Parents of children from three years up want a soft toy dog that does something by itself. We want a plush corgi, tan and white, that walks across a table or floor, wags its tail, nods its head and barks. It should walk for a few seconds, stop and bark, then go on. A pat on the back or the head sets it off. A parent must be able to switch it off completely.

The outside has to feel like a plush animal all over, with no hard edges or moving parts within a child's reach. Children will lean on it, squeeze its paws, hold a leg while it runs and pull at its face. It is used indoors and wiped clean, not washed. It runs on cells that any shop sells, changed at home with an ordinary cross-head screwdriver.

The toy has to meet EN 71-1 and EN 62115, so the cells may be reachable only with a tool.

| Target or limit | Value |
|---|---|
| Yearly volume | 200,000 |
| Size, with head and tail moving | at most 190 × 160 × 125 mm |
| Mass with cells | at most 250 g |
| Supply | two AA cells (LR6), each up to 14.5 × 50.5 mm, 3 V together |
| Power while running | 0.45 W |
| Running time on one set of cells | 8 h |
| Walking speed on a hard floor | at least 25 mm/s |
| Force of a pat that starts it | at most 3 N |
| Pull on an eye or the nose | 90 N, nothing comes off |
| Hand leaning on the back | 50 N |
| Paw squeezed in from the side | 50 N |
| Leg held while it walks | no damage |
| Factory cost | at most 5 euros |

---

**1. What the floor and the child ask**

At the 250 g limit the dog weighs 2.5 N. I plan cranks with 2.5 mm throw. If one crank pin carries the whole dog, the crankshaft needs 2.5 × 2.5 = 6 mN·m, plus friction. The hard cases come from the child. I let one paw carry all of the 50 N on the back, and I push a paw in with 50 N.

**2. One motor that takes turns**

Separate motors for legs and head would make the pauses easy, but the cost aim rules out a second motor and its driver. One size 130 brushed motor does everything.

Legs and bark can't stay geared together, because the dog has to stop to bark. So the last pinion slides 4 mm along its axis, between a walk gear and a bark gear. A 27-tooth and a 28-tooth wheel share one driving pinion, and the second falls behind the first by a turn in about 5.25 s. A face cam on it pushes the pinion across and a spring returns it. The dog walks for 2 s, barks for 1.7 s and does both in between. No electronics are needed for this.

**3. Thirty-six to one, in spur teeth**

Three stages of 9:27, 9:27 and 9:36 turn 2,900 rpm into 80 rpm. At 65 % efficiency, 0.59 mN·m at the motor gives 0.59 × 36 × 0.65 = 14 mN·m, against the 6 needed. A single worm stage would be smaller. At about 40 % efficiency it leaves 8.5 mN·m, and the cells pay for the loss. The first stage is a crown gear, because the motor lies lengthwise and the other gears' axes run across the dog.

**4. A held leg must slip**

The stalled motor would put 82 mN·m on the crankshaft. The walk gear therefore runs free on the shaft, and an 8 N spring presses it onto six ridges of a clutch hub. It rides over them at about 50 mN·m.

**5. Cells between the hips, so no rear shaft**

The cells lie low, side by side, and balance the large head. Their bay reaches 43.6 mm above the floor outside, and the hip axis is at 41.5. A second crankshaft at the hips would run through the cells. Each rear leg swings on a stud of the chassis instead, and a 60.4 mm link works it from an eccentric on the front crank. With the link pin 10 mm above the hip, it swings 14.5° each way.

The front legs ride on the crank pins, and a slot in each slides on a stud 18 mm from the shaft. The paw runs round an oval, down while it goes back. Its stroke is 2 × 2.5 × (18 + 40)/18 = 16 mm. The cranks stand half a turn apart, so diagonal paws move together.

**6. Legs that must stand a squeeze**

A rail on the chassis backs each leg 34 mm above the floor. On a rear leg, 50 N acts 27.7 mm below it, which makes 1,385 N·mm. A plain 3 mm plate would see about 74 MPa, and ABS yields near 45. With rims 4 mm high the leg is a channel at about 36 MPa. Behind each hip the chassis wall is 1.9 mm thick instead of 1.2.

The crankshaft is 3 mm steel. With 50 N on a front paw, its flat takes 50 × 12.9 = 645 N·mm. The paw stands about 30 mm ahead of the pin, so the guide stud adds 50 × 30/18 = 83 N across the shaft, 8.5 mm from the flat. Together that makes up to √(645² + 706²) = 956 N·mm, or about 480 MPa.

**7. A bark made of air**

A sound chip and speaker would give any voice, but add parts and leads, and the nod still needs its cam and lever. I let that lever make the sound. A two-lobed cam lowers the nose by about 10° and squeezes a silicone bellows, then lets go. The bellows springs back and draws air through a reed. The bark comes from the bellows' own spring, so it doesn't weaken with the cells. The price is a single tone.

**8. A tail that gives way**

A wire from the left rear leg moves 5.5 mm each way and rocks a 13.5 mm arm, so the tail swings 24°. The play of the pins leaves about 19°. The tail's bone is a coil spring, which bends under a hand.

**9. Soft outside, hard stops inside**

- Two body shells and two skull halves give the plush its shape. The body shells also keep cloth and fingers off cranks and links.
- Each touch pad works its switch through a spring, with 2.5 N at most. After 1 mm it sits on the chassis or the skull, so a leaning hand doesn't crush the switch.
- Eyes and nose have 3.6 mm stems, staked behind toothed washers 12.5 mm across. A 90 N pull puts 90/10.2 = 9 MPa on a stem.

**10. Materials and processes at 200,000 a year**

- Chassis, battery box, skull and legs: injection-moulded ABS, stiff and easy to glue. Walls are mostly 1 to 1.2 mm, ribs and posts have draft, and window edges lean 4° where the mould halves meet.
- Body shells: moulded PP, 0.8 mm, which flexes under a squeeze.
- Gears, cranks and bark lever: moulded acetal, which runs on steel and ABS with a little grease.
- Side links: fine-blanked from 2.6 mm steel, with the ring round the crank coined to 1.8 mm, and nickel-plated.
- Crankshaft and shift shaft: cold-headed steel wire, without turning. The crankshaft is case-hardened.
- Cell contacts: stamped, nickel-plated steel. Bellows: moulded silicone.
- Skin: plush panels, sewn into one bag.
- Bought: motor, axles, switches, screws, connectors.

**11. Leads that can't be swapped**

Supply, motor and head switch each have a different plug on the timer board, and none fits another's socket. The head switch's leads have 50 mm between their clips, which the nod draws no more than 44 apart. The belly switch cuts the whole supply.

**12. Assembly and service**

1. Lay axles, gears, crankshaft, bark lever, motor, sounder, tail drive and board into the left chassis half. Everything goes in from one side.
2. Add the battery box and head spring, and close the right half with four screws.
3. Press on the cranks; fit links and legs.
4. Close the skull round its switch and pad, and put in the plugs through the roof window. Test the bare dog here, before the body shells and the skin cover it.
5. Set the back pad on its spring, and screw on the body shells.
6. Pull the sewn skin over, and glue it round the battery box.
7. Put in the cells, hook in the door and drive its captive screw.

Only the cells are serviceable. Anything else means cutting the glue.

**13. Check against the brief**

- Volume: the processes suit 200,000 a year.
- Size: met, about 170 × 140 mm and under 115 high with the head nodding, against 190 × 160 × 125. The pile isn't counted, and may stand 10 mm at most.
- Mass: under 250 g on paper, but by less than a tenth; to be weighed. The pieces may add up to about 226 g, of which the steel side links are about 12.
- Cells: met. The bay is 29.4 mm wide for two cells of 14.5, and 55.1 long: 50.5 for a cell, 0.8 for contacts and 3.8 for a spring.
- Power: estimated at 0.15 A × 3 V = 0.45 W, with no reserve; to be tested. The load while it walks and barks at once has still to be worked out.
- Running time: 0.15 × 8 = 1.2 Ah, against about 2 Ah in an alkaline AA cell; to be tested.
- Speed: about 30 mm a turn at 80 rpm gives 40 mm/s; to be tested. The body will bob and roll as it shuffles.
- Pat: the switch needs 1.6 N, and the pad passes 2.5 N at most. The plush over it adds some force; to be tested.
- Eyes and nose: the stems hold, at 9 MPa against 45; plush and seams to be tested.
- Hand on the back: the crankshaft sees up to 480 MPa, which relies on its hardened case, and a hip stud about 26 MPa; to be tested.
- Squeezed paw: 36 MPa in a rear leg, but about 43 at the bend of a front leg, which is close to yield, and more if the toes are pushed. The rims there must be higher than 4 mm; then to be tested.
- Held leg: to be tested near dead centre, where the clutch can't slip. There, about 36 N along the floor on a rear paw would buckle an acetal side link, or less with the play of its pins. The links are steel, some 70 times as stiff, for about 10 g more. They yield before they buckle: beside the ring, 4.5 × 1.8 mm of steel at 200 MPa bears about 1,600 N, which takes 1,600 × 9.7/41.5 = 370 N on the paw. The same 36 N put 36 × 41.5/9.7 = 154 N on the link. The leg's ABS pin then sees about 31 MPa, against 45, so it would yield at about 36 × 45/31 = 52 N on the paw. The crankshaft's flat takes 154 × 5.7 = 878 N·mm, or about 440 MPa, which could bend plain drawn wire. Case-hardening more than doubles what its surface stands. The pins and the crankshaft have to be tested with a paw held there, and the ABS pins of the rear legs for wear against the steel. A pin that yields must be made thicker, or of steel. Elsewhere the clutch protects the drive.
- Held head: there is no clutch on the bark side, so the motor stalls at 0.53 A. That makes 0.53 × 3 = 1.6 W of heat under the plush. The timer board therefore switches the motor off once it has drawn over 0.3 A for 1 s, and only a new pat starts it again. Cells run down to 2 V still send 0.53 × 2/3 = 0.35 A through a stalled motor, so the limit works with them too. How warm the motor gets when a held dog is patted again and again has to be tested.
- EN 71-1 and EN 62115: the door needs a screwdriver and its screw stays captive; the rest is to be tested.
- Plush all over: missed under the belly, where the battery door, its frame and the switch lever are bare plastic. A plush flap must cover them, unless the buyer, still to be asked, agrees to them.
- Wiping: not shown. The switch's slot opens onto the switch itself; to be tried with a damp cloth.
- Cost: not costed; parts, moulding and sewing must be priced against the 5 euros before release. One motor, the mechanical changeover and bark, headed shafts and one-sided assembly serve it.
- Open risk: the bellows' first pull, about 3 to 4 kPa, may hold a 0.1 mm reed shut, which happens above about 2.3. The reed is therefore 0.125 mm thick, and shuts only above 2.3 × 1.25³ = 4.5 kPa. Its tone is a quarter higher, and it needs about 0.8 × 1.25³ = 1.6 kPa to speak, instead of 0.8. A gap of 0.08 mm under its tip instead of 0.1 would bring the 4.5 back to 4.5 × 0.8 = 3.6 kPa, so the reed needs voicing on samples.

design.py (build123d, millimetres) builds the pieces and their assembly, and ends with product, the parts list, where each made piece names the folder of its shop programs. Part 1 of 3:

FILE: design.py
"""Walking, barking plush corgi. X is forward, Y the dog's left, Z up; the crankshaft stands over X = 0."""
import functools
import math
from collections import namedtuple

from build123d import *


# ---------------------------------------------------------------- plush
PLUSH = 0.8  # backing with its pile laid flat, 400 g/m2; the pile itself is left out
EAR_PLUSH, LINING = 2.4, 2  # the back of an ear is doubled
FRONT_TRACK, REAR_TRACK = 27.5, 28  # middle of the paws from the middle of the dog
# A stuffed form is a blend of lobes: middle (x, y, z), half length, half width, half height, pitch, fullness (2 is an ellipsoid).
# A lobe off the middle stands on both sides. A dimple is (x, y, z, radius, depth). The form is lofted through so many rings
# about its pole; middle, spine and reach are the rough capsule that spaces them, and blend is the width of the fillets between lobes.
Form = namedtuple("Form", "middle spine reach pole rings blend lobes dimples start", defaults=[(), 0])
HEAD = Form((24, 0, 76), 4, (38, 40, 36), (1, 0, 0.12), 28, 4.5, (
    (16, 0, 85, 32, 38, 26, 20, 2.1),  # skull
    (28, 0, 68, 24, 38, 16, 10, 2.1),  # jowls
    (51, 0, 74.5, 13, 11.5, 10, 25, 2),  # muzzle
    (44, 21, 63, 12, 15, 11, 15, 2),  # cheeks
    (42, 0, 53, 11, 14, 9, 15, 2)),  # chin
    ((44, 22, 82, 12, 4.5),), 100)  # eye sockets; its rings start under the chin
EYE_LAND, NOSE_LAND, LAND_R = (42.9, 21, 81, 35, 30), (62.5, 0, 79, 0, 18), 11  # the washers hold the plush flat here: (x, y, z, yaw, pitch)
TRUNK = Form((-27, 0, 45), 36, (22, 36, 30), (0.5, 0, 0.87), 32, 3.5, (
    (-31, 0, 54, 51.5, 33, 27.5, 0, 3.1),  # barrel
    (14, 0, 43, 20, 26, 23, 0, 2.3),  # chest
    (-64, 0, 55, 17, 29, 21, 0, 2.4),  # rump
    (-66, 0, 35, 12, 12, 10, 0, 2.4),  # seat
    (-2, 23, 37, 19, 14, 16, 0, 2.7),  # shoulders
    (-63, 23, 36, 14.5, 15, 17, 0, 2.7)))  # haunches
TAIL = Form((-76, 0, 76), 8, (14, 15, 12), (1, 0, 0), 16, 3, (
    (-72, 0, 77, 17, 17, 11, -20, 2.2),  # root
    (-84, 0, 78, 13, 8, 7, -15, 2)))  # tip
FORELEG = Form((9, 0, 16), 5, (28, 13, 17), (0.9, 0, -0.2), 24, 3, (
    (-2, 0, 30, 15, 8, 16, 0, 2.3),  # elbow
    (11, 0, 16, 19, 11, 8.5, -20, 2),  # forearm
    (30, 0, 9.8, 15, 12.5, 9, -5, 2.4)))  # paw
HINDLEG = Form((-64, 0, 17), 2, (13, 12, 18), (0, 0, 1), 16, 3, (
    (-64, 0, 26, 12.5, 8.5, 16, 0, 2.5),  # shank
    (-64, 0, 10.7, 15, 12.5, 10, 0, 2.5)))  # paw
EAR = Form((6, 0, 0), 16, (10, 9, 13), (1, 0, 0), 16, 2.5, (  # its hollow; x runs to the tip, y to the back
    (2, 0, 0, 21, 8, 14.5, 0, 2),  # cup
    (17.5, 0, -0.5, 13.5, 4.5, 6.5, 0, 2)))  # tip
NOSE = Form((0, 0, 0), 0, (7.5, 7, 5), (1, 0, 0), 20, 1, (
    (0, 0, 1.7, 8, 7.4, 3.6, 0, 2.3),  # bridge
    (0, 0, -1.3, 7, 3.8, 4, 0, 2)),  # point
    ((7.1, 3, 0.4, 1.6, 0.8),))  # nostrils
EAR_ROOT, EAR_WAY, EAR_BACK = (23, 36.5, 89.5), (-0.18, 0.86, 0.46), (-0.97, -0.2, -0.06)  # the left one
EAR_ROLL, EAR_FOLD = 2.5, 9  # the lining stands proud of the back, and folds over further along the upper edge

# Seams, seen from the side (x, z) or from the front (y, z)
BROW_X = 30
NECK_SEAM = [(-22, 84), (-15, 81), (-10, 78), (0, 68.5), (10, 60), (20, 54.5), (30, 50), (36, 45)]
TAIL_SEAM = [(-87, 61), (-82, 68.5), (-78, 72.5), (-72, 76.3), (-66, 78.7), (-60, 81), (-52, 84)]
EAR_SEAM = [(-8, -22), (-3.5, -14.5), (-0.3, -9), (3.3, 1), (3.6, 7), (1, 13.5), (-0.2, 17.5), (0, 22)]
BIB_FOOT, BIB_TILT = (15, 0, 20), 27  # the chest panel's seam is a plane
SOCK_SEAM, SOCK_TILT = (11, 0, 19), 42  # so is a front sock's
BLAZE = [(0, 102), (5, 100.5), (7, 95), (8, 89), (10.5, 83.5), (16, 77), (25, 71), (32, 62), (37, 50)]
BROW_EDGE = [(0, 98), (2.5, 96.5), (4, 92.5), (5, 88), (8.3, 82), (13, 74), (21, 68), (28, 60), (33, 48)]  # its seam allowance runs under the blaze
FACE_RISE = 0.6  # the white plush lies on that allowance
MOUTH_Z, MOUTH, MOUTH_FELT = 55, (9, 1.5), 6  # a slit, with a tab of dark felt so deep in it
HEM_Z, SLEEVE_TOP, SOCK_TOP = 29.5, 30, 31  # sleeves and socks are sewn in behind the coat's hem
BELLY_X, BELLY_HALF = 1, 16.5  # the belly panel runs from the chest to the battery box
BELLY_STRIP = (-70, -3, 16.9, 34.5)  # x and y from and to: a strip closes the skin on each side of the battery box
PAW_PAD_X = 38  # the toes ahead of this are padded

EYE_D, EYE_H, EYE_RIM = 12.5, 5, 0.6
EYE_CORE, NOSE_CORE = (8, 1.8), (4.2, 2.8, 3.6)  # both are cored from behind, and keep a flat ring that bears on the plush
STEM_D, STEM_HEAD = 3.6, (6.2, 1.8)  # the stems fill their holes in the plush, and are staked behind washers: 9 MPa at a pull of 90 N
# A washer is as large as an eye: it laps the hole by 4.4 all round, and the hole would have to stretch to 2.6 times its girth to pass it
WASHER_D, WASHER_T, WASHER_TEETH, TOOTH, TOOTH_R = 12.5, 2, 8, (1.2, 0.3), 5
PINCH = 0.15  # an eye or the nose is drawn so far into the plush; the washer's teeth bite from behind

# ---------------------------------------------------------------- shells under the plush
# Each follows its stuffed form, so far under the surface and tapered for the mould. It is cut flat at (x, y, z, yaw, pitch):
# on top for a touch pad, below for the legs, and behind the nose's washer
Shell = namedtuple("Shell", "form wall flats")
SHELL_UNDER, SHELL_TAPER, SHELL_POINTS = PLUSH + 0.2, 0.025, 56
BODY_FLOOR, BODY_TOP, SKULL_TOP, SKULL_TOP_EXTRA = 35.4, 79.2, 109.4, 0.2  # the skull's flat top is so much thicker than its wall
BODY = Shell(TRUNK._replace(middle=(-31, 0, 55), reach=(22, 34, 27), rings=18, start=270), 0.8, ((0, 0, BODY_TOP, 90, 89.3), (0, 0, BODY_FLOOR, 90, -89.3)))
SKULL = Shell(HEAD._replace(middle=(28, 0, 68), spine=0, rings=16, start=230), 1, ((0, 0, SKULL_TOP, 90, 89.3), (58.4, 0, 77.6, 1, 18)))
EYE_WINDOW = (41, 78.5, 9.3, 6, 115)  # takes an eye's washer: x, z, half length, half width, slope
EYE_REACH, NECK_REACH = (39, 12, 28.5, 95), (5, 38.5, 33, 66)  # seen from above, these openings end in square edges: x, half length, half width, top
NAPE_REACH, NAPE_SLOPE = (-46, 22.5, 29, 54), 45  # and so does the neck's upper part, seen square to its slope
BODY_NECK = [(-17, 84), (-17, 76), (-11.5, 75), (-1, 65.8), (9, 57.2), (19, 50.7), (27, 45.3), (38, 39.3), (38, 84)]
SKULL_NECK = [(-30, 83), (-30, 35), (20, 35), (20, 57.5), (10, 62.5), (0, 71), (-12, 83)]
BODY_NOTCHES = [(-76, 12, 18.3), (-12.7, 13.7, 29.5), (-70.7, -50.3, 29.5)]  # in the floor, for the chassis and the legs: x from and to, and depth
TAIL_NOTCH, MOUTH_NOTCH = (-82, -65.5, 71, 80, 7), (44, 62, 52.6, 57.4, 6)  # x and z from and to, and depth
BODY_SCREWS, BODY_SEAT_Y, SKULL_SCREWS = [(-43, 60), (-19, 60)], 24, [(-4.5, 93), (39, 93)]

# A touch pad stands proud of each shell. It works its switch through a spring, with 2.5 N at most, and then sits down on the chassis or the skull
PAD_D, PAD_BRIM_D, PAD_WALL, PAD_PROUD, PAD_TRAVEL = 16, 19, 1, 1.1, 1
PAD_BRIM, PAD_TUBE = (2.3, 3.3), (3.9, 5.7, 7)  # the brim's faces below the top; the tube's bore, outside and end
PAD_WINDOW, PAD_HOLE = PAD_D + 0.5, PAD_TUBE[1] + 0.4  # in the shell, and in the deck under it
PAD_SPRING = dict(wire=0.4, outer=3.4, active_coils=4, free_length=5.1, fitted_length=4.8)
BACK_PAD, HEAD_PAD = (-46, BODY_TOP + PAD_PROUD), (21, SKULL_TOP + PAD_PROUD - SKULL_TOP_EXTRA)  # (x, z) of their tops
SWITCH_H, SWITCH_STROKE = 7, 0.25
PAD_STOP, PAD_STACK = PAD_BRIM[1] + PAD_TRAVEL, PAD_WALL + PAD_SPRING["fitted_length"] + SWITCH_H  # the stop and the switch's base, below the top

# ---------------------------------------------------------------- gearing
MODULE, PRESSURE_ANGLE, BACKLASH = 0.5, 20, 0.1
PINION_TEETH, CROWN_TEETH, SHIFT_TEETH, TIMING_TEETH, OUTPUT_TEETH = 9, 27, 27, 28, 36  # 3 x 3 x 4 = 36 to 1
PINION_SHIFT, SHIFT_SHIFT, TIMING_SHIFT, OUTPUT_SHIFT = 0.4, 0.3, -0.25, -0.4  # profile shifts
SECOND_CENTRES, THIRD_CENTRES = 9.35, 11.25
# With every bore's play taken up the wrong way, each mesh keeps a contact ratio of 1.1 or more
PINION_ADDENDUM, WHEEL_ADDENDUM, PINION_DEDENDUM, WHEEL_DEDENDUM = 0.85, 1.2, 1.4, 1.25  # in modules
POINT, POINT_LAND = 0.4, 0.3  # teeth that slide into mesh are pointed over this length, to this part of their thickness
SHAFT_D, SHAFT_CHAMFER, PRESS_BORE, RUN_BORE, HUB_D = 2, 0.2, 1.94, 2.1, 4.2
AXLE_L, CROWN_AXLE_L, SHIFT_SHAFT_L, SHIFT_STEP_D, PINION_L = 18, 24, 36, 2.5, 5
END_PLAY, CROWN_PLAY, LEAD_IN = 0.2, 0.1, 0.3
# Axes across the dog, as (x, z)
CRANK, HIP, NECK = (0, 44.5), (-60, 41.5), (15, 68)
SHIFT_ANGLE = 120
SHIFT = (CRANK[0] + THIRD_CENTRES * math.cos(math.radians(SHIFT_ANGLE)), CRANK[1] + THIRD_CENTRES * math.sin(math.radians(SHIFT_ANGLE)))
CROWN, BARK = (SHIFT[0] - SECOND_CENTRES, SHIFT[1]), (SHIFT[0], SHIFT[1] + THIRD_CENTRES)
# Where the wheels lie along their axes, as (from y, to y); the shift shaft is in the middle of its stroke
CROWN_HUB_Y, CROWN_TIP_Y, CROWN_DISC, CROWN_PINION_Y = -5, 1.95, (3.15, 4.2), 12.2
CROWN_FLANKS = ((6.4, 0.42, 0.17), (7.6, 0.68, 0.07))  # at each end of its teeth: radius, half thickness at the root and at the tip
SHIFT_PINION, SHIFT_WHEEL, SHIFT_HUB_Y = (-5.3, -0.5), (6.7, 8.5), 8.9  # both are pressed home against the step of their shaft
TIMING_WHEEL, TIMING_BACK, TIMING_D, TIMING_HUB_D = (11.1, 12.1), 16.4, 12.4, 6
TIMING_BOSS_D, TIMING_BORE, TIMING_SEAT_D = 4.2, 4.35, 10  # it runs on a boss of the chassis, and leans on a seat that is wider than the cam's track
WALK_WHEEL, BARK_WHEEL, BARK_CAM_Y = (-1.8, 1.2), (-6.8, -4), 1.5
# The timing gear has one tooth more than the shift gear and falls behind it by a turn in 5.25 seconds. Its greased face cam slides the shift shaft
# up a 29 degree ramp into the bark gear (lift 2), and the spring slides it back into the walk gear (lift 0); there it covers the whole of each wheel.
# The dog walks and wags for 2 s, stands and barks for 1.7 s, and does both in between. (degrees, lift)
SHIFT_STROKE, TIMING_FLOOR, NUB_R, NUB_D = 2, 1, 4.2, 2  # stroke for each step of lift; the cam's floor; radius of its track, and the nub on it
TIMING_CAM = [(-30, 0), (30, 2), (120, 2), (220, 0)]
SHIFT_SPRING = dict(wire=0.25, outer=2.8, active_coils=10, free_length=12.6, fitted_length=7.3)
THRUST_WASHER = (2.1, 3, 0.3)  # between that spring and the pinion; it passes the bark gear's teeth by 0.35
SHIFT_SEAT_Y = SHIFT_PINION[0] - THRUST_WASHER[2] - SHIFT_SPRING["fitted_length"]
# Each of the bark cam's two lobes lifts the lever slowly and lets it fall: (degrees of turn, radius), joined by arcs
BARK_CAM = [(12, 4.3), (77, 6.05), (142, 7.8), (146, 7.8), (150, 7.8), (149, 6.05), (148, 4.3), (170, 4.3)]
BARK_DROP = [turn for turn, _ in BARK_CAM[4:7]]
TOE_Z, TOE_R = BARK[1] + BARK_CAM[0][1] + 0.05, 1.2

# ---------------------------------------------------------------- crankshaft and slip clutch
CRANKSHAFT_D, CRANKSHAFT_L, CRANK_FLAT, CRANK_BEARING = 3, 39, 1, (10.6, 14.5)
GEAR_SEAT_D, GEAR_HUB, COLLAR = 3.6, (6, 2.4), (5.4, 1)  # the walk gear turns on its seat; (diameter, end) of its hub; (diameter, length) of the spring's collar
# The spring presses the walk gear onto the ridges of the clutch hub with 8 N. It rides over them at 0.05 N m, which puts 13 MPa on a tooth
CLUTCH_SPRING = dict(wire=0.6, outer=5.2, active_coils=4, free_length=9, fitted_length=6.5)
CLUTCH_D, CLUTCH_FLANGE, CLUTCH_HUB = 9.2, 1.3, (5.6, 4.5)  # (diameter, length)
RIDGES, RIDGE_H, RIDGE_R = 6, 0.5, (2.8, 4.5)
COLLAR_Y = GEAR_HUB[1] + CLUTCH_SPRING["fitted_length"]

# ---------------------------------------------------------------- motor, size 130
MOTOR_D, MOTOR_FLATS, MOTOR_L, MOTOR_SHAFT_L, MOTOR_HOLES = 20.4, 15.4, 25.1, 11.8, 12.4
MOTOR_BOSS_D, MOTOR_BOSS, MOTOR_REAR_BOSS, MOTOR_TAGS = 6.15, 1.6, 2.1, (7.6, 1.7)
MOTOR_X, MOTOR_Z = CROWN[0] - 14.5, CROWN[1]  # its front face
MOTOR_GRIP = 0.06  # the cradle is so much smaller than the can, and the chassis screws draw it shut
MOTOR_PINION_X = CROWN[0] - 9

# ---------------------------------------------------------------- legs
# The front legs swing 8 degrees each way and the rear legs 14.5. The guide leans forward, and the crank pin runs ahead of the eccentric
# that works the rear leg, so that a paw carries while it goes back
THROW, GUIDE_RISE, GUIDE_TILT, PIN_LEAD, LINK_RISE = 2.5, 18, 20, 25, 10
GUIDE_WAY = (math.sin(math.radians(GUIDE_TILT)), math.cos(math.radians(GUIDE_TILT)))
GUIDE = (CRANK[0] + GUIDE_RISE * GUIDE_WAY[0], CRANK[1] + GUIDE_RISE * GUIDE_WAY[1])
PIN_D, PIN_PLAY, HIP_PLAY, LINK_PIN_D, ECCENTRIC_D, DISC_D, DISC_HUB_D, LEG_HUB_D = 5.6, 0.2, 0.15, 4.4, 10.6, 12.6, 5.6, 8.2
DISC_HUB_Y, DISC_Y, LINK_Y, LEG_Y, STUD_Y = 14.8, (18.2, 19.2), (19.4, 21.2), (21.6, 24.6), 25.8  # the stack on a crank, from the middle out
HIP_HUB_Y, GUIDE_STUD_Y = 18.6, LEG_Y[1] + END_PLAY
LINK_W, LINK_RIM, FOOT_HALF = 4.5, 1.5, 5.5
LEG_RIM, RIM_RUN_OUT, LEG_RIB = (1.8, 4), (4, 14), (1.1, 3)  # width and height; the heights between which the rims run out; width and height
LEG_RAILS, RAIL_Z = [(-9, 9), (-67, -49)], (33.3, 34.5)
LINK_L = round(math.hypot(CRANK[0] - HIP[0], HIP[1] + LINK_RISE - CRANK[1]), 1)
FRONT_FOOT, REAR_FOOT, FOOT = (31, -35.5), (-4, -35.3), (17, 9)  # from the leg's pivot; a foot's length and height
WIRE_RISE = 22  # the tail wire's hole over the hip
# A leg's outline runs round these circles: (x, z, radius); its ribs zigzag through these points
FRONT_BONES = [(*((GUIDE_RISE + THROW) * way for way in GUIDE_WAY), 6.2), (0, 0, 7), (1.5, -23.5, 4.8), (FRONT_FOOT[0] - 4, FRONT_FOOT[1] + 0.4, 4)]
REAR_BONES = [(0, WIRE_RISE, 3), (0, 0, 7), (-3.5, -13, 5.4), (REAR_FOOT[0], REAR_FOOT[1] + 2, 4.5)]
FRONT_RIBS, REAR_RIBS = [(6, -6), (-4, -15), (6, -21), (9, -31), (21, -30)], [(4, -5), (-8, -13), (1, -21), (-8, -29)]

# ---------------------------------------------------------------- head, bark and tail
NOD, WAG = 10, 24  # degrees; the tail swings so far each way, and 19 once the play of its pins is taken up
LEVER_T, LEVER_HUB, PADDLE_HALF, LEVER_BAR, LEVER_EYE = 3, 5, 8, 4, 4.2
NOD_STOP, STOP_GAP = (-3.6, 80.4), 0.4  # a head that is forced meets the chassis 2 degrees beyond each end of the nod
HEAD_SPRING_X, HEAD_SPRING_Z, HEAD_SPRING_PEG = 2.5, 75.5, 3.5
HEAD_SPRING = dict(wire=0.3, outer=4.3, active_coils=6, free_length=15, fitted_length=9.5)  # three times the moment of the head's weight
# A nod squeezes the bellows, whose shallow folds are its spring. When the lever falls, the bellows springs back by itself and draws its air
# through the reed: the bark doesn't depend on the motor's speed
BELLOWS_X, BELLOWS_Z, BELLOWS_H, BELLOWS_D, BELLOWS_ROOT, BELLOWS_FOLDS = 35, 62, 14, 23.5, 20, 3
BELLOWS_CUFF, BELLOWS_WALL, BELLOWS_LID = 3.5, 0.7, 1.4  # silicone, 40 Shore A
REED_PLUG, PLUG_D, CUFF_HOLE = 3, 19.2, 20.3  # the cuff is stretched by 3 % over the plug, and the chassis squeezes its wall by 21 %
# The tongue hangs under its plate and beats on a seat that falls away to its tip. It speaks at 1.25 kHz from 1.6 kPa, and would shut only at 4.5 kPa
REED, REED_T, REED_LAP, REED_GAP, REED_PEG, REED_PEG_X = (7.5, 2.4), 0.125, 0.4, 0.1, 1.5, -5
REED_Z = BELLOWS_Z - BELLOWS_CUFF + REED_PLUG
TAIL_X, TAIL_JOURNAL, TAIL_SHELF_Z, TAIL_DECK_Z = -70, 4, 54.5, 71
TAIL_SPRING = dict(wire=0.7, outer=4.5, active_coils=15, free_length=18, fitted_length=18)  # the tail's bone: it bends square at 35 N mm
TAIL_PEG_Z, TAIL_RISE, TAIL_PEG, TAIL_PAD = 75.5, 12, (3.8, 8), 17  # the spring's axis: height and slope; along it, the peg's grip and the padding's start
WIRE_STROKE = THROW * WIRE_RISE / LINK_RISE
TAIL_ARM = round(WIRE_STROKE / math.sin(math.radians(WAG)), 1)
TAIL_ARM_Z, WIRE_D, WIRE_HOLE, WIRE_BEND, WIRE_HOOK = (59.4, 61.4), 1.2, 1.3, 1.3, 5.5

# ---------------------------------------------------------------- chassis
HALF, WALL, RIB, DEEP_RIB, DRAFT, RIB_DRAFT = 18, 1.2, 1.2, 1.35, 1, 0.6  # a deep rib runs from the side wall to the middle
INNER = HALF - WALL
CORNER_R, ROOT_R = 0.6, 0.3  # inside corners between walls, with one wall more on the outside; roots of ribs and posts
OUTLINE_R = 2.2  # the outline's outside corners, at the parting plane
# Behind each hip the side wall is so much thicker, up to the tail's shelf and the motor's cradle; it leans on the battery box when the paw is pushed in
HIP_PLATE_T, HIP_PLATE = 0.7, [(-78, 29), (-49, 29), (-49, 36), (-46.8, 42), (-46.8, 55.2), (-78, 55.2)]
SHUT_OFF = 4  # the edges of a window lean so far, like the faces on which the mould's halves shut there
SKIRT_Z, ROOF_Z, THROAT_X, THROAT_Z = 30.5, BACK_PAD[1] - PAD_STOP, 48, 55
TOWER_Z = HEAD_SPRING_Z + HEAD_SPRING["fitted_length"] + WALL
TOWER_FRONT = [(7.5, TOWER_Z), (8.5, 75)]
CHASSIS = [(-68, SKIRT_Z), (-77, 42), (-77, 66), (-74.5, TAIL_DECK_Z), (-65.5, TAIL_DECK_Z), (-62.5, ROOF_Z), (-12, ROOF_Z), (-5, TOWER_Z), *TOWER_FRONT,
           (16, 75), (20, 71), (20, BELLOWS_Z), (THROAT_X, BELLOWS_Z), (THROAT_X, THROAT_Z), (24, THROAT_Z), (12, 43), (12, SKIRT_Z)]
CORNER_SCREW, CLIP_SCREW = (-60.5, 71.8), (-18.8, 69)  # the first one's posts fill the roof's rear corner
CHASSIS_SCREWS = [(-62.3, 49.5), CORNER_SCREW, CLIP_SCREW, (13.5, 56.5)]
# Fixed axles: place, length, the ends of the hub that turns on each, and its play at each end
AXLES = [(CROWN, CROWN_AXLE_L, (CROWN_HUB_Y, CROWN_PINION_Y), CROWN_PLAY), (BARK, AXLE_L, (BARK_WHEEL[0], BARK_CAM_Y), END_PLAY),
         (NECK, AXLE_L, (-LEVER_HUB, LEVER_HUB), END_PLAY)]
SCREW_D, SCREW_L, SKULL_SCREW_L, BODY_SCREW_L, LEG_SCREW_L, PILOT_D, CLEAR_D = 2.2, 9.5, 13, 6.5, 6, 1.7, 2.4  # ST2.2 tapping screws
BOSS_D, WELL_D, WELL_POST_D, WELL_FLOOR, SPIGOT, SPIGOT_PLAY = 4.6, 4.6, 6.8, 2.5, 1.2, 0.15
STUD_D, STUD_PAD_D, FLANGE_D = 7.6, 10, 8  # a leg runs between its stud's shoulder and the flange of a screw
PILOT_END, SKULL_PILOT_END = SCREW_L - WELL_FLOOR + 0.6, SKULL_SCREW_L - WELL_FLOOR - LEVER_T / 2 + 0.6  # from the middle of the dog
LEVER_WINDOW, THROAT_MOUTH, WIRE_SLOT = (5.5, 21, 65.5, 78), (6, 3), WIRE_D + 1.4  # x and z from and to; width and height
# Windows in the roof, for the plugs and the head switch's leads, and in the rear wall, for the tail's arm: x and z from and to, and depth
WINDOWS = [(-33.5, -22.4, 74, ROOF_Z, 13), (-24, -13.5, 74, ROOF_Z + 0.3, 3), (-77, -75, 57.1, 65, 16)]

# ---------------------------------------------------------------- battery box and electrics
CELL_D, CELL_L, CELL_Y, CELL_Z = 14.3, 50.3, 7.4, 35  # the bay takes two IEC LR6 (AA) cells, 14.5 x 50.5 at most
BOX_WALL, BOX_RIM_Z, BAY_HALF, BAY_H, BAY_FRONT, BAY_R = 1.1, 27.6, 14.7, 14.9, -11.5, 0.55
CONTACT_T, CONTACT_W, TAG, TAG_EAR, POLE_GUARD = 0.4, 9, (2.5, 4.5), 0.45, 0.6
# Below the knee the bay's ends flare, and a lip of each contact lies on that ramp: it leads a cell in against its spring
KNEE_Z, RAMP, LIP, LIP_BEND = 32, 30, (5, 4.4), 0.6  # the lip's width and length, and its inner radius
FLARE = (KNEE_Z - BOX_RIM_Z) * math.tan(math.radians(RAMP))
CELL_SPRING = dict(wire=0.5, outer=5.4, active_coils=3, free_length=6.2, fitted_length=4)
BAY_REAR = BAY_FRONT - CELL_L - CELL_SPRING["fitted_length"] - 2 * CONTACT_T
BAY_TOP, DECK_Z = BOX_RIM_Z + BAY_H, BOX_RIM_Z + BOX_WALL
BOX_TABS, BOX_TAB, BOX_TAB_Z = (-45, -17), 6, 33  # the chassis halves close over these
PILASTER = BOX_TAB + 2 * (BOX_TAB_Z - BOX_RIM_Z) * math.tan(math.radians(SHUT_OFF))  # under each tab, at its foot
DECK_REAR, DECK_HALF, BELLY_LIP = -79.5, 18.8, 5.5
# The door lies flush in a skirt, with no edge to pull at; with its ribs it bows by 1.2 under 45 N, and its hook laps the deck by 3
DOOR_T, DOOR_PLAY, DOOR_FRONT, DOOR_REAR, DOOR_HALF, DOOR_SCREW_X, DOOR_SCREW_L = 1.5, 0.2, -8.2, -76.3, 15.3, -73, 6
DOOR_RIBS, DOOR_HOOK = ((0, 4), (13.9, 2.8), (-13.9, 2.8)), (8, 3.2, 1.4)  # (y, height) of each rib; the hook's width, reach and thickness
BOX_WINDOW = (-71.5, 0.8, SKIRT_Z - 0.5, 33.8, INNER)  # the chassis is open here: x and z from and to, and depth
POWER_SWITCH, SWITCH_BODY, SWITCH_TRAVEL, SWITCH_PITCH = (-4.5, -10), (3.7, 8.5, 3.5), 2, 2.5
BOARD_X, BOARD, BOARD_CORNER = -40, (30, 33.2, 1.2), 1
BOARD_Z = BACK_PAD[1] - PAD_STACK - BOARD[2]
LEAD_D, HEAD_LEAD_D, LEAD_BEND = 1, 0.8, 3  # 28 and 30 AWG
# Three unlike sockets stand along the board's front edge, under a window in the roof: no plug mates with another's socket.
# Socket and plug are (depth, width, height); the plug stands seat over the board, and a solder tab stands out at each end of the socket
Connector = namedtuple("Connector", "y ways pitch socket plug seat tab lead")
SUPPLY_PLUG = Connector(-9.6, 2, 1.25, (3.7, 5.2, 4.7), (2.7, 4.2, 4), 1.5, 1.2, LEAD_D)  # Molex PicoBlade
MOTOR_PLUG = Connector(9, 3, 1.25, (3.7, 6.45, 4.7), (2.7, 5.45, 4), 1.5, 1.2, LEAD_D)  # Molex PicoBlade; its first way is empty
HEAD_PLUG = Connector(0, 2, 1, (2.9, 4, 4.25), (2, 3, 5), 1.3, 0.3, HEAD_LEAD_D)  # JST SH
SOCKET_X = 10.5
CLIP_GAP, ROOF_CLIP = 2 * HEAD_LEAD_D - 0.2, (-18.8, 74.8)  # a slit between the halves pinches the head switch's two leads at (x, z)
HEAD_SWITCH_Z = HEAD_PAD[1] - PAD_STACK
SKULL_CLIP = (HEAD_PAD[0] - 9, HEAD_SWITCH_Z + 1)  # and so does one in the skull


UP, DOWN = (Align.CENTER, Align.CENTER, Align.MIN), (Align.CENTER, Align.CENTER, Align.MAX)


# ================================================================ stuffed forms
def depth_in(form, x, y, z):
    """About how far a point lies inside a stuffed form; negative outside."""
    total = 0
    for cx, cy, cz, a, b, c, pitch, n in form.lobes:
        cos, sin = math.cos(math.radians(pitch)), math.sin(math.radians(pitch))
        side_view = abs(((x - cx) * cos + (z - cz) * sin) / a) ** n + abs(((z - cz) * cos - (x - cx) * sin) / c) ** n
        for middle in {cy, -cy}:
            total += math.exp((1 - (side_view + abs((y - middle) / b) ** n) ** (1 / n)) * min(a, b, c) / form.blend)
    dents = sum(deep * math.exp(-(math.dist((x, y, z), (cx, side * cy, cz)) / r) ** 2) for cx, cy, cz, r, deep in form.dimples for side in (1, -1))
    return form.blend * math.log(total) - dents


def on_form(form, way):
    """Where a ray from the form's spine comes out, and the outward normal there."""
    start, near, far = (form.middle[0] + form.spine * way.X, *form.middle[1:]), 0.0, 2.5
    ray = [r * w for r, w in zip(form.reach, way)]
    for _ in range(20):
        half = (near + far) / 2
        point = [s + half * r for s, r in zip(start, ray)]
        near, far = (half, far) if depth_in(form, *point) > 0 else (near, half)
    slope = [depth_in(form, *point) - depth_in(form, *(p + 0.01 * (i == k) for i, p in enumerate(point))) for k in range(3)]
    return Vector(*point), Vector(*slope).normalized()


@functools.cache
def rings_on(form):
    """Rings of points and normals on a form, from one pole to the other."""
    pole, count = Vector(form.pole).normalized(), form.rings
    turned = [Vector(0, -1, 0).rotate(Axis((0, 0, 0), pole), form.start + 180 * (k + 0.5) / count) for k in range(2 * count)]
    tilts = [math.pi * (i + 0.5) / count for i in range(count)]
    return [[on_form(form, pole * math.cos(tilt) + way * math.sin(tilt)) for way in turned] for tilt in tilts]


def ring_through(points):
    return Wire([Edge.make_spline(points, periodic=True, parameters=list(range(len(points) + 1)))])


@functools.cache
def stuffed(form, under=0.0):
    """The form as one solid, lofted through its rings; under: so far below its surface."""
    sections = []
    for i, ring in enumerate(rings_on(form)):
        points = [point - normal * under for point, normal in ring]
        if i in (0, form.rings - 1):  # the two smallest rings are closed by flat caps
            cap = Plane(sum(points, Vector()) / len(points), z_dir=sum((normal for _, normal in ring), Vector()))
            points = [point.project_to_plane(cap) for point in points]
        sections.append(ring_through(points))
    return with_lands(Solid.make_loft(sections), under) if form == HEAD else Solid.make_loft(sections)


def land_plane(land, side=1, rise=0.0):
    """The middle of a land, or so far over it, with Z along its outward normal."""
    x, y, z, yaw, pitch = land
    return Plane(Pos(x, side * y, z) * Rot(0, 0, side * yaw) * Rot(0, -pitch, 0) * Plane.YZ.location).offset(rise)


def with_lands(head, under):
    """The bottoms of the eye sockets are filled level, and the tip of the muzzle is cut square."""
    fillings = [Solid.make_cylinder(LAND_R + under, 8, land_plane(EYE_LAND, side, -under - 8)) for side in (1, -1)]
    return (head + fillings - beyond(land_plane(NOSE_LAND, rise=-under))).solid()


@functools.cache
def drawn(form, under):
    """The left half of a form, so far below its surface, drawn in toward its side so that it leaves a mould."""
    middle, rings = Vector(form.middle), []
    for i in range(form.rings):
        tilt, ring = math.pi / 2 * i / (form.rings - 0.5), []
        for k in range(SHELL_POINTS):
            turn = math.radians(form.start + 360 * k / SHELL_POINTS)
            point, normal = on_form(form, Vector(math.cos(turn) * math.cos(tilt), math.sin(tilt), math.sin(turn) * math.cos(tilt)))
            x, y, z = point - normal * under - middle
            ring.append(middle + (x * (1 - SHELL_TAPER * y / (form.spine + form.reach[0])), y if i else 0, z * (1 - SHELL_TAPER * y / form.reach[2])))
        rings.append(ring)
    cap = sum(point.Y for point in rings[-1]) / SHELL_POINTS
    rings[-1] = [Vector(point.X, cap, point.Z) for point in rings[-1]]
    return Solid.make_loft([ring_through(ring) for ring in rings])


def cloth_over(form, within, under=0.0, thick=PLUSH):
    """The part of a form's cloth that lies within a solid."""
    return (stuffed(form, under) & within) - stuffed(form, under + thick)


def pattern(seam, *corners):
    """A panel's outline: along a seam, and back by straight lines."""
    with BuildSketch() as outline:
        with BuildLine():
            Spline(*seam)
            Polyline(seam[-1], *corners, seam[0])
        make_face()
    return outline.sketch


def swept(outline, plane, amount):
    return Part([Solid.extrude(plane * face, plane.z_dir * amount) for face in outline.faces()])


def block(x0, x1, y0, y1, z0, z1):
    return Solid.make_box(x1 - x0, y1 - y0, z1 - z0, Plane((x0, y0, z0)))


def beyond(plane):
    """All that lies on the +Z side of a plane."""
    return plane * block(-150, 150, -150, 150, 0, 150)


def leaning(point, tilt):
    """A plane across the dog that faces forward and tilt degrees down."""
    return Plane(point, x_dir=(0, 1, 0), z_dir=(math.cos(math.radians(tilt)), 0, -math.sin(math.radians(tilt))))


BROW_PLANE, BIB_PLANE, SOCK_PLANE = Plane.YZ.offset(BROW_X), leaning(BIB_FOOT, BIB_TILT), leaning(SOCK_SEAM, SOCK_TILT)
EAR_UP = Vector(EAR_WAY).cross(Vector(EAR_BACK))
EAR_PLACE = {side: Plane(*(Vector(x, side * y, z) for x, y, z in (EAR_ROOT, EAR_WAY, EAR_UP))).location for side in (1, -1)}
LINING_PLACE = {side: Pos(0, -side * EAR_ROLL, 0) * Rot(side * EAR_FOLD, 0, 0) for side in (1, -1)}
EYE_PLACE, NOSE_PLACE = {side: land_plane(EYE_LAND, side, -PINCH).location for side in (1, -1)}, land_plane(NOSE_LAND, rise=FACE_RISE - PINCH).location


def mirrored(piece):
    with BuildPart() as other:
        add(piece)
        mirror(about=Plane.XZ, mode=Mode.REPLACE)
    return other.part


# ================================================================ plush panels
def coat_pattern():
    return pattern(NECK_SEAM, (40, HEM_Z), (-100, HEM_Z), (-100, 100)) - tail_pattern()


def nape_pattern():
    return pattern(NECK_SEAM, (40, 130), (-30, 130))


def tail_pattern():
    return pattern(TAIL_SEAM, (-52, 110), (-110, 110), (-110, 61))


def blaze_pattern(half):
    edge = [(-y, z) for y, z in half[:0:-1]] + half
    return pattern(edge, (edge[-1][0], 30), (edge[0][0], 30))


def face_pattern():
    with BuildSketch() as face:
        add(blaze_pattern(BLAZE))
        with Locations((0, MOUTH_Z)):
            SlotOverall(*MOUTH, mode=Mode.SUBTRACT)
    return face.sketch


def brow_pattern():
    with BuildSketch() as brow:
        with Locations((0, 80)):
            Rectangle(100, 80)
        add(blaze_pattern(BROW_EDGE), mode=Mode.SUBTRACT)
    return brow.sketch


@functools.cache
def make_coat_left():
    with BuildPart() as coat:
        add(cloth_over(TRUNK, swept(coat_pattern(), Plane.XZ, -60)))
        add(beyond(BIB_PLANE), mode=Mode.SUBTRACT)
    return coat.part


def make_coat_right():
    return mirrored(make_coat_left())


def make_chest_panel():
    """Built on its seam plane."""
    with BuildPart() as chest:
        add(BIB_PLANE.to_local_coords(cloth_over(TRUNK, beyond(BIB_PLANE))))
        add(BIB_PLANE.to_local_coords(stuffed(HEAD)), mode=Mode.SUBTRACT)
    return chest.part


def make_belly_panel():
    with BuildPart() as belly:
        add(cloth_over(TRUNK, block(BELLY_X, BIB_FOOT[0] + 0.4, -BELLY_HALF, BELLY_HALF, 0, HEM_Z)))
    return belly.part


@functools.cache
def make_nape_left():
    with BuildPart() as nape:
        add(cloth_over(HEAD, swept(nape_pattern(), Plane.XZ, -60) - beyond(BROW_PLANE)))
    return nape.part


def make_nape_right():
    return mirrored(make_nape_left())


def make_brow_panel():
    with BuildPart() as brow:
        add(cloth_over(HEAD, swept(brow_pattern(), BROW_PLANE, 50)))
        with Locations(*EYE_PLACE.values()):
            Cylinder(STEM_D / 2, 4 * PLUSH, mode=Mode.SUBTRACT)
    return brow.part


def make_face_panel():
    with BuildPart() as face:
        add(cloth_over(HEAD, swept(face_pattern(), BROW_PLANE, 50), -FACE_RISE))
        with Locations(NOSE_PLACE):
            Cylinder(STEM_D / 2, 4 * PLUSH, mode=Mode.SUBTRACT)
    return face.part


def ear_pattern():
    return pattern(EAR_SEAM, (50, EAR_SEAM[-1][1]), (50, EAR_SEAM[0][1]))


@functools.cache
def make_ear_left():
    with BuildPart() as ear:
        add(cloth_over(EAR, swept(ear_pattern(), Plane.XZ.offset(-0.5), -20), -LINING - EAR_PLUSH, EAR_PLUSH))
    return ear.part


def make_ear_right():
    return mirrored(make_ear_left())


@functools.cache
def make_ear_lining_left():
    """Built on the plane of its rolled edge."""
    with BuildPart() as lining:
        add(LINING_PLACE[1].inverse() * cloth_over(EAR, LINING_PLACE[1] * swept(ear_pattern(), Plane.XZ, -20), -LINING, LINING))
    return lining.part


def make_ear_lining_right():
    return mirrored(make_ear_lining_left())


@functools.cache
def make_tail_panel_left():
    with BuildPart() as panel:
        add(cloth_over(TAIL, swept(tail_pattern(), Plane.XZ, -60)))
    return panel.part


def make_tail_panel_right():
    return mirrored(make_tail_panel_left())


@functools.cache
def make_sleeve_panel_left():
    """The left half of a front leg's sleeve: tan on the left leg, white on the right."""
    with BuildPart() as panel:
        add(cloth_over(FORELEG, block(-50, 50, 0, 30, -10, SLEEVE_TOP) - beyond(SOCK_PLANE)))
    return panel.part


def make_sleeve_panel_right():
    return mirrored(make_sleeve_panel_left())


@functools.cache
def make_front_sock_left():
    """The left half of either front sock."""
    with BuildPart() as sock:
        add(cloth_over(FORELEG, block(-50, 50, 0, 30, -10, 50) & beyond(SOCK_PLANE)))
    return sock.part


def make_front_sock_right():
    return mirrored(make_front_sock_left())


@functools.cache
def make_rear_sock_left():
    """The left half of either rear sock."""
    with BuildPart() as sock:
        add(cloth_over(HINDLEG, block(-100, 0, 0, 30, -10, SOCK_TOP)))
    return sock.part


def make_rear_sock_right():
    return mirrored(make_rear_sock_left())


def belly_strip(side):
    """Flat plush under the coat's hem, from the battery box out, cut round both legs of that side."""
    x0, x1, y0, y1 = BELLY_STRIP
    with BuildPart() as strip:
        with BuildSketch(Plane.XY.offset(HEM_Z)):
            with Locations(((x0 + x1) / 2, side * (y0 + y1) / 2)):
                Rectangle(x1 - x0, y1 - y0)
            add(level_cut(stuffed(TRUNK)), mode=Mode.INTERSECT)
            add([level_cut(FORELEG_PLACE[side] * stuffed(FORELEG)), level_cut(HINDLEG_PLACE[side] * stuffed(HINDLEG))], mode=Mode.SUBTRACT)
        extrude(amount=-PLUSH)
    return strip.part


def level_cut(shape):
    """A shape's section at the hem, seen from above."""
    return Pos(0, 0, -HEM_Z) * (shape & Face.make_rect(300, 300, Plane.XY.offset(HEM_Z))).face()


def make_belly_strip_left():
    return belly_strip(1)


def make_belly_strip_right():
    return belly_strip(-1)


# ================================================================ eyes, nose and padding
def face_x(z):
    """How far forward the middle of the white plush lies at that height."""
    near, far = HEAD.middle[0], 80
    while far - near > 0.001:
        x = (near + far) / 2
        near, far = (x, far) if depth_in(HEAD, x, 0, z) > -FACE_RISE else (near, x)
    return near


def safety_stem(top, staked):
    """The stem of an eye or of the nose: as staked behind its washer, or as moulded, with the head's plastic still a tail."""
    with BuildPart() as head:
        Cylinder(STEM_HEAD[0] / 2, STEM_HEAD[1], align=DOWN)
        fillet(head.edges().sort_by(Axis.Z)[0], 0.8)
    end, tail = PINCH - PLUSH - WASHER_T, round(head.part.volume / (math.pi * STEM_D ** 2 / 4), 1)
    with BuildPart() as stem:
        add(hub(top, end, STEM_D))
        if staked:
            with Locations((0, 0, end)):
                add(head.part)
        else:
            add(hub(end, end - tail, STEM_D - 2 * tail * math.tan(math.radians(RIB_DRAFT))))
            chamfer(stem.edges().sort_by(Axis.Z)[0], 0.3)
    return stem.part


def make_eye(staked=True):
    r, (core_d, core_h) = EYE_D / 2, EYE_CORE
    with BuildPart() as eye:
        with BuildSketch(Plane.XZ):
            with BuildLine():
                TangentArc((0, EYE_H), (r, EYE_RIM), tangent=(1, 0))
                Polyline((r, EYE_RIM), (r - 0.1, 0), (core_d / 2, 0), (core_d / 2 - 0.4, core_h), (0, core_h), (0, EYE_H))
            make_face()
        revolve(axis=Axis.Z)
        add(safety_stem(core_h + 1, staked))
    return eye.part


def nose_coring():
    half_width, half_height, depth = NOSE_CORE
    with BuildPart() as coring:
        for z, draft in ((0, 0), (depth, 0.3)):
            with BuildSketch(Plane.XY.offset(z)), Locations((0, 0.6)):
                Ellipse(half_width - draft, half_height - draft)
        loft(ruled=True)
    return coring.part


def make_nose(staked=True):
    outward = Plane((0.5, 0, 0), x_dir=(0, 1, 0), z_dir=(1, 0, 0))
    with BuildPart() as nose:
        add(outward.to_local_coords(stuffed(NOSE) & beyond(outward)))
        add(nose_coring(), mode=Mode.SUBTRACT)
        add(safety_stem(NOSE_CORE[2] + 0.5, staked))
    return nose.part


def make_lock_washer():
    """The plush lies on Z = 0."""
    with BuildPart() as washer:
        Cylinder(WASHER_D / 2, WASHER_T, align=DOWN)
        chamfer(washer.edges().sort_by(Axis.Z)[0], 0.8)
        add(axle_hole(-WASHER_T, 0, STEM_D + 0.16), mode=Mode.SUBTRACT)
        with PolarLocations(TOOTH_R, WASHER_TEETH):
            Cone(TOOTH[0] / 2, TOOTH[0] / 4, TOOTH[1], align=UP)
    return washer.part


def make_mouth_felt():
    with BuildPart() as felt:
        with BuildSketch():
            RectangleRounded(MOUTH_FELT, MOUTH[0] - 0.4, 0.8)
        extrude(amount=MOUTH[1] / 2, both=True)
    return felt.part


def make_paw_pad():
    with BuildPart() as pad:
        add(stuffed(FORELEG, PLUSH) & beyond(Plane.YZ.offset(PAW_PAD_X)))
    return pad.part


# ================================================================ posts, ribs and bores of the mouldings
def at_y(y):
    """The plane of side views at y; it extrudes toward the dog's right."""
    return Plane.XZ.offset(-y)


def post(at, root, tip, d, draft=DRAFT):
    """A round post across the dog at (x, z), from y = root to y = tip, where it is d across."""
    plane, length = Plane((at[0], root, at[1]), z_dir=(0, tip - root, 0)), abs(tip - root)
    if not draft:
        return Solid.make_cylinder(d / 2, length, plane)
    return Solid.make_cone(d / 2 + length * math.tan(math.radians(draft)), d / 2, length, plane)


def bore(at, start, end, d):
    return post(at, start, end, d, 0)


def rib(x0, x1, z0, z1, root, tip, at_tip=False, draft=RIB_DRAFT):
    """A drafted rib across the dog, x0 to x1 and z0 to z1 at its root, or at its tip."""
    lean = abs(tip - root) * math.tan(math.radians(draft))
    (y0, s), (y1, t) = sorted(((root, -lean), (tip, 0)) if at_tip else ((root, 0), (tip, lean)))
    return Solid.make_wedge(x1 - x0 - 2 * s, y1 - y0, z1 - z0 - 2 * s, t - s, t - s, x1 - x0 - s - t, z1 - z0 - s - t, Plane((x0 + s, y0, z0 + s)))


def upright(x, z0, z1, d, y=0):
    return Solid.make_cylinder(d / 2, z1 - z0, Plane((x, y, z0)))


def notch(x0, x1, z0, z1, depth):
    """An opening in a half shell, x0 to x1 and z0 to z1 at its depth; it widens toward the parting plane."""
    return rib(x0, x1, z0, z1, 0, depth, at_tip=True, draft=SHUT_OFF)


def inside_corners(part, room=False):
    """The edges at which two faces meet in a sharp inside corner; room: the part is the hollow of a shell, and those of the shell are meant."""
    sides, sign = {}, -1 if room else 1
    for face in part.faces():
        for edge in face.edges():
            sides.setdefault(edge, []).append((face.normal_at(edge @ 0.5), edge % 0.5))
    return ShapeList(edge for edge, ((normal, way), *others) in sides.items() if others and sign * normal.cross(others[0][0]).dot(way) < -0.3)


def stud(at, root, tip, d, draft=RIB_DRAFT):
    """A post with a lead-in at its tip."""
    body = post(at, root, tip, d, draft)
    return body.chamfer(LEAD_IN, None, [body.edges().sort_by(Axis.Y)[-1 if tip > root else 0]])


def axle_place(at, turn=0):
    """Stands a wheel on an axis across the dog; the wheel's Z is the dog's Y."""
    return Pos(at[0], 0, at[1]) * Rot(-90, 0, 0) * Rot(0, 0, turn)


# ================================================================ gears, shafts and springs
def toothed(teeth, shift, thick=1.0):
    """The outline of an involute wheel, with a tooth on +X; thick: the part of a tooth that is left at a pointed end."""
    pitch, angle = MODULE * teeth / 2, math.radians(PRESSURE_ANGLE)
    addendum, dedendum = (PINION_ADDENDUM, PINION_DEDENDUM) if teeth == PINION_TEETH else (WHEEL_ADDENDUM, WHEEL_DEDENDUM)
    base, root, tip = pitch * math.cos(angle), pitch + MODULE * (shift - dedendum), pitch + MODULE * (shift + addendum + thick - 1)

    def half_tooth(r):
        rolled = math.acos(min(base / r, 1))
        return thick * ((math.pi / 2 + 2 * shift * math.tan(angle) - BACKLASH / MODULE / 2) / teeth + math.tan(angle) - angle - math.tan(rolled) + rolled)

    def at(r, k, side):
        a = 2 * math.pi * k / teeth + side * half_tooth(r)
        return r * math.cos(a), r * math.sin(a)

    low = base if base > root + 0.1 else root
    edges = []
    for k in range(teeth):
        for side in (-1, 1):
            edges.append(Edge.make_three_point_arc(at(low, k, side), at(0.6 * low + 0.4 * tip, k, side), at(tip, k, side)))
            if low > root:
                edges.append(Edge.make_line(at(root, k, side), at(low, k, side)))
        edges += [Edge.make_line(at(tip, k, -1), at(tip, k, 1)), Edge.make_line(at(root, k, 1), at(root, k + 1, -1))]
    return Face(Wire(edges))


def teeth_between(teeth, shift, z0, z1):
    return swept(toothed(teeth, shift), Plane.XY.offset(z0), z1 - z0)

def pointed_teeth(teeth, shift, z0, z1, near=True, far=True):
    """Teeth that are pointed at their near end, their far end, or both."""
    levels = ([(z0, POINT_LAND), (z0 + POINT, 1)] if near else [(z0, 1)]) + ([(z1 - POINT, 1), (z1, POINT_LAND)] if far else [(z1, 1)])
    return Solid.make_loft([Pos(0, 0, z) * toothed(teeth, shift, thick).outer_wire() for z, thick in levels], ruled=True)


def hub(root, tip, d=HUB_D, draft=RIB_DRAFT):
    """A drafted hub along Z."""
    return Rot(90, 0, 0) * post((0, 0), root, tip, d, draft)


def axle_hole(z0, z1, d, blind=False):
    """A bore along Z with a lead-in at each open end."""
    r, lead = d / 2, 0.2
    outline = [(0, z0), (r + lead, z0), (r, z0 + lead), *([(r, z1)] if blind else [(r, z1 - lead), (r + lead, z1)]), (0, z1)]
    return Solid.revolve(Face(Wire.make_polygon([(x, 0, z) for x, z in outline])), 360, Axis.Z)


def in_mesh(turn, teeth, other_teeth, way):
    """How a wheel stands that lies in the direction way from one that stands at turn."""
    return way + 180 - (180 - (way - turn) * teeth) / other_teeth


def make_pinion():
    with BuildPart() as pinion:
        add(teeth_between(PINION_TEETH, PINION_SHIFT, 0, PINION_L))
        add(axle_hole(0, PINION_L, PRESS_BORE), mode=Mode.SUBTRACT)
    return pinion.part


def make_shift_pinion():
    with BuildPart() as pinion:
        add(pointed_teeth(PINION_TEETH, PINION_SHIFT, *SHIFT_PINION))
        add(axle_hole(*SHIFT_PINION, PRESS_BORE), mode=Mode.SUBTRACT)
    return pinion.part


def make_crown_gear():
    with BuildPart() as gear:
        with Locations((0, 0, CROWN_DISC[0])):
            Cylinder(CROWN_FLANKS[1][0] + 0.1, CROWN_DISC[1] - CROWN_DISC[0], align=UP)
        with BuildPart(mode=Mode.PRIVATE) as tooth:  # its flanks lie flatter toward the rim
            for r, at_root, at_tip in CROWN_FLANKS:
                with BuildSketch(Plane.YZ.offset(r - 0.05)):
                    Polygon((-at_tip, CROWN_TIP_Y), (at_tip, CROWN_TIP_Y), (at_root, CROWN_DISC[0]), (-at_root, CROWN_DISC[0]), align=None)
            loft(ruled=True)
        with PolarLocations(0, CROWN_TEETH):
            add(tooth.part)
        add(teeth_between(PINION_TEETH, PINION_SHIFT, CROWN_DISC[1], CROWN_PINION_Y))
        add(hub(CROWN_DISC[0], CROWN_HUB_Y))
        add(axle_hole(CROWN_HUB_Y, CROWN_PINION_Y, RUN_BORE), mode=Mode.SUBTRACT)
    return gear.part


def make_shift_gear():
    with BuildPart() as gear:
        add(teeth_between(SHIFT_TEETH, SHIFT_SHIFT, *SHIFT_WHEEL))
        add(hub(SHIFT_WHEEL[1], SHIFT_HUB_Y, 3.8))
        with BuildPart(mode=Mode.PRIVATE) as nub:  # rides on the timing cam
            add(hub(SHIFT_WHEEL[1], TIMING_BACK - TIMING_FLOOR - SHIFT_STROKE, NUB_D))
            fillet(nub.edges().sort_by(Axis.Z)[-1], NUB_D / 2 - 0.1)
        with Locations((NUB_R, 0)):
            add(nub.part)
        add(axle_hole(SHIFT_WHEEL[0], SHIFT_HUB_Y, PRESS_BORE), mode=Mode.SUBTRACT)
    return gear.part


def make_timing_gear():
    floor = TIMING_BACK - TIMING_FLOOR
    steps = [(a + k, low + (high - low) * k / (b - a)) for (a, low), (b, high) in zip(TIMING_CAM, TIMING_CAM[1:]) for k in range(0, b - a, 10)] + TIMING_CAM[-1:]
    with BuildPart() as gear:
        add(teeth_between(TIMING_TEETH, TIMING_SHIFT, *TIMING_WHEEL))
        add(hub(TIMING_WHEEL[1], TIMING_BACK, TIMING_D - 0.1))
        add(hub(TIMING_WHEEL[0], floor, 2 * NUB_R + NUB_D + 0.2), mode=Mode.SUBTRACT)
        for angle, lift in steps:  # the face cam
            with BuildSketch(Plane.XZ.rotated((0, 0, angle))), Locations((NUB_R, floor + 0.5)):
                Rectangle(NUB_D + 1, 0.5 + lift * SHIFT_STROKE, align=(Align.CENTER, Align.MAX))
        loft(ruled=True)
        add(hub(floor, TIMING_WHEEL[0], TIMING_HUB_D))
        add(axle_hole(TIMING_WHEEL[0], TIMING_BACK, TIMING_BORE), mode=Mode.SUBTRACT)
    return gear.part


def clutch_ridges(sink=0.0):
    """Radial ridges with flanks at 45 degrees, on the face that the walk gear lies on; sink: the grooves that take them."""
    inner, outer = RIDGE_R[0] - sink, RIDGE_R[1] + sink
    with BuildPart(mode=Mode.PRIVATE) as ridge:
        with BuildSketch(Plane.YZ.offset(inner)), Locations((0, WALK_WHEEL[0])):
            Trapezoid(2 * RIDGE_H + 0.4, RIDGE_H + sink, 45, align=(Align.CENTER, Align.MIN))
        extrude(amount=outer - inner)
    return [place * ridge.part for place in PolarLocations(0, RIDGES)]


def make_walk_gear():
    near, far = WALK_WHEEL
    with BuildPart() as gear:
        add(pointed_teeth(OUTPUT_TEETH, OUTPUT_SHIFT, near, far, far=False))
        add(hub(far, GEAR_HUB[1], GEAR_HUB[0]))
        add(clutch_ridges(0.1), mode=Mode.SUBTRACT)
        add(axle_hole(near, GEAR_HUB[1], GEAR_SEAT_D + 0.1), mode=Mode.SUBTRACT)
    return gear.part


def make_clutch_hub():
    """It is pressed home against the step of the gear's seat."""
    face, (hub_d, length) = WALK_WHEEL[0], CLUTCH_HUB
    with BuildPart() as clutch:
        with Locations((0, 0, face)):
            Cylinder(CLUTCH_D / 2, CLUTCH_FLANGE, align=DOWN)
        add(hub(face - CLUTCH_FLANGE, face - length, hub_d))
        add(clutch_ridges())
        add(axle_hole(face - length, face, CRANKSHAFT_D - 0.06), mode=Mode.SUBTRACT)
    return clutch.part


def on_bark_cam(turn, r):
    """The place that comes under the lever's toe after so many degrees."""
    return -r * math.sin(math.radians(turn)), -r * math.cos(math.radians(turn))


def make_bark_gear():
    with BuildPart() as gear:
        add(pointed_teeth(OUTPUT_TEETH, OUTPUT_SHIFT, *BARK_WHEEL, near=False))
        for z, draft, drop_draft in ((BARK_WHEEL[1], 0.08, 1), (BARK_CAM_Y, 0, 0)):  # its root is larger by so many mm, and behind each drop by so many degrees
            points = [on_bark_cam(lobe + turn + drop_draft * (turn in BARK_DROP), r + draft) for lobe in (0, 180) for turn, r in BARK_CAM]
            with BuildSketch(Plane.XY.offset(z)):
                with BuildLine():
                    for k in range(0, len(points), 2):
                        ThreePointArc(points[k], points[k + 1], points[(k + 2) % len(points)])
                make_face()
        loft(ruled=True)
        with Locations(*[on_bark_cam(lobe + 112, 4.1) for lobe in (0, 180)]):  # the lobes are cored
            add(hub(BARK_CAM_Y, BARK_WHEEL[1] - 1, 3.4), mode=Mode.SUBTRACT)
        add(axle_hole(BARK_WHEEL[0], BARK_CAM_Y, RUN_BORE), mode=Mode.SUBTRACT)
    return gear.part


def shaft_profile(length, d, *steps):
    """The half section (r, z) of a shaft with chamfered ends; steps: (z, diameter from there on)."""
    r, c, end = d / 2, SHAFT_CHAMFER, length / 2
    corners = [corner for (_, before), (z, after) in zip(((0, d), *steps), steps) for corner in ((before / 2, z), (after / 2, z))]
    return [(0, -end), (r - c, -end), (r, c - end), *corners, (r, end - c), (r - c, end), (0, end)]


CRANKSHAFT = shaft_profile(CRANKSHAFT_L, CRANKSHAFT_D, (WALK_WHEEL[0], GEAR_SEAT_D), (COLLAR_Y, COLLAR[0]), (COLLAR_Y + COLLAR[1], CRANKSHAFT_D))
SHIFT_SHAFT = shaft_profile(SHIFT_SHAFT_L, SHAFT_D, (SHIFT_PINION[1], SHIFT_STEP_D), (SHIFT_WHEEL[0], SHAFT_D))


def make_crankshaft():
    with BuildPart() as shaft:  # case-hardened, and knurled under the clutch hub
        with BuildSketch(Plane.XZ):
            Polygon(*CRANKSHAFT, align=None)
        revolve(axis=Axis.Z)
        for side in (1, -1):
            with Locations((side * (CRANK_FLAT + 1), 0, side * CRANKSHAFT_L / 2)):
                Box(2, CRANKSHAFT_D, CRANKSHAFT_L - 2 * DISC_HUB_Y + 2 * END_PLAY, mode=Mode.SUBTRACT)
    return shaft.part


def make_shift_shaft():
    with BuildPart() as shaft:  # knurled under the shift gear and its pinion
        with BuildSketch(Plane.XZ):
            Polygon(*SHIFT_SHAFT, align=None)
        revolve(axis=Axis.Z)
    return shaft.part


def dowel(length):
    with BuildPart() as pin:  # ISO 2338
        Cylinder(SHAFT_D / 2, length, align=UP)
        chamfer(pin.edges().filter_by(GeomType.CIRCLE), SHAFT_CHAMFER)
    return pin.part


def make_axle():
    return dowel(AXLE_L)


def make_crown_axle():
    return dowel(CROWN_AXLE_L)


def plain_ring(inner, outer, length):
    with BuildPart() as ring:
        Cylinder(outer / 2, length, align=UP)
        Cylinder(inner / 2, length, align=UP, mode=Mode.SUBTRACT)
    return ring.part


def make_thrust_washer():
    return plain_ring(*THRUST_WASHER)


def coil(wire, outer, fitted_length, **_):
    return plain_ring(outer - 2 * wire, outer, fitted_length)


def make_shift_spring():
    return coil(**SHIFT_SPRING)


def make_clutch_spring():
    return coil(**CLUTCH_SPRING)


def make_pad_spring():
    return coil(**PAD_SPRING)


def make_head_spring():
    return coil(**HEAD_SPRING)


def make_tail_spring():
    return coil(**TAIL_SPRING)


def make_cell_spring():
    return coil(**CELL_SPRING)


# ================================================================ cranks, links and legs
ECCENTRIC_AT = (THROW * math.cos(math.radians(PIN_LEAD)), -THROW * math.sin(math.radians(PIN_LEAD)))
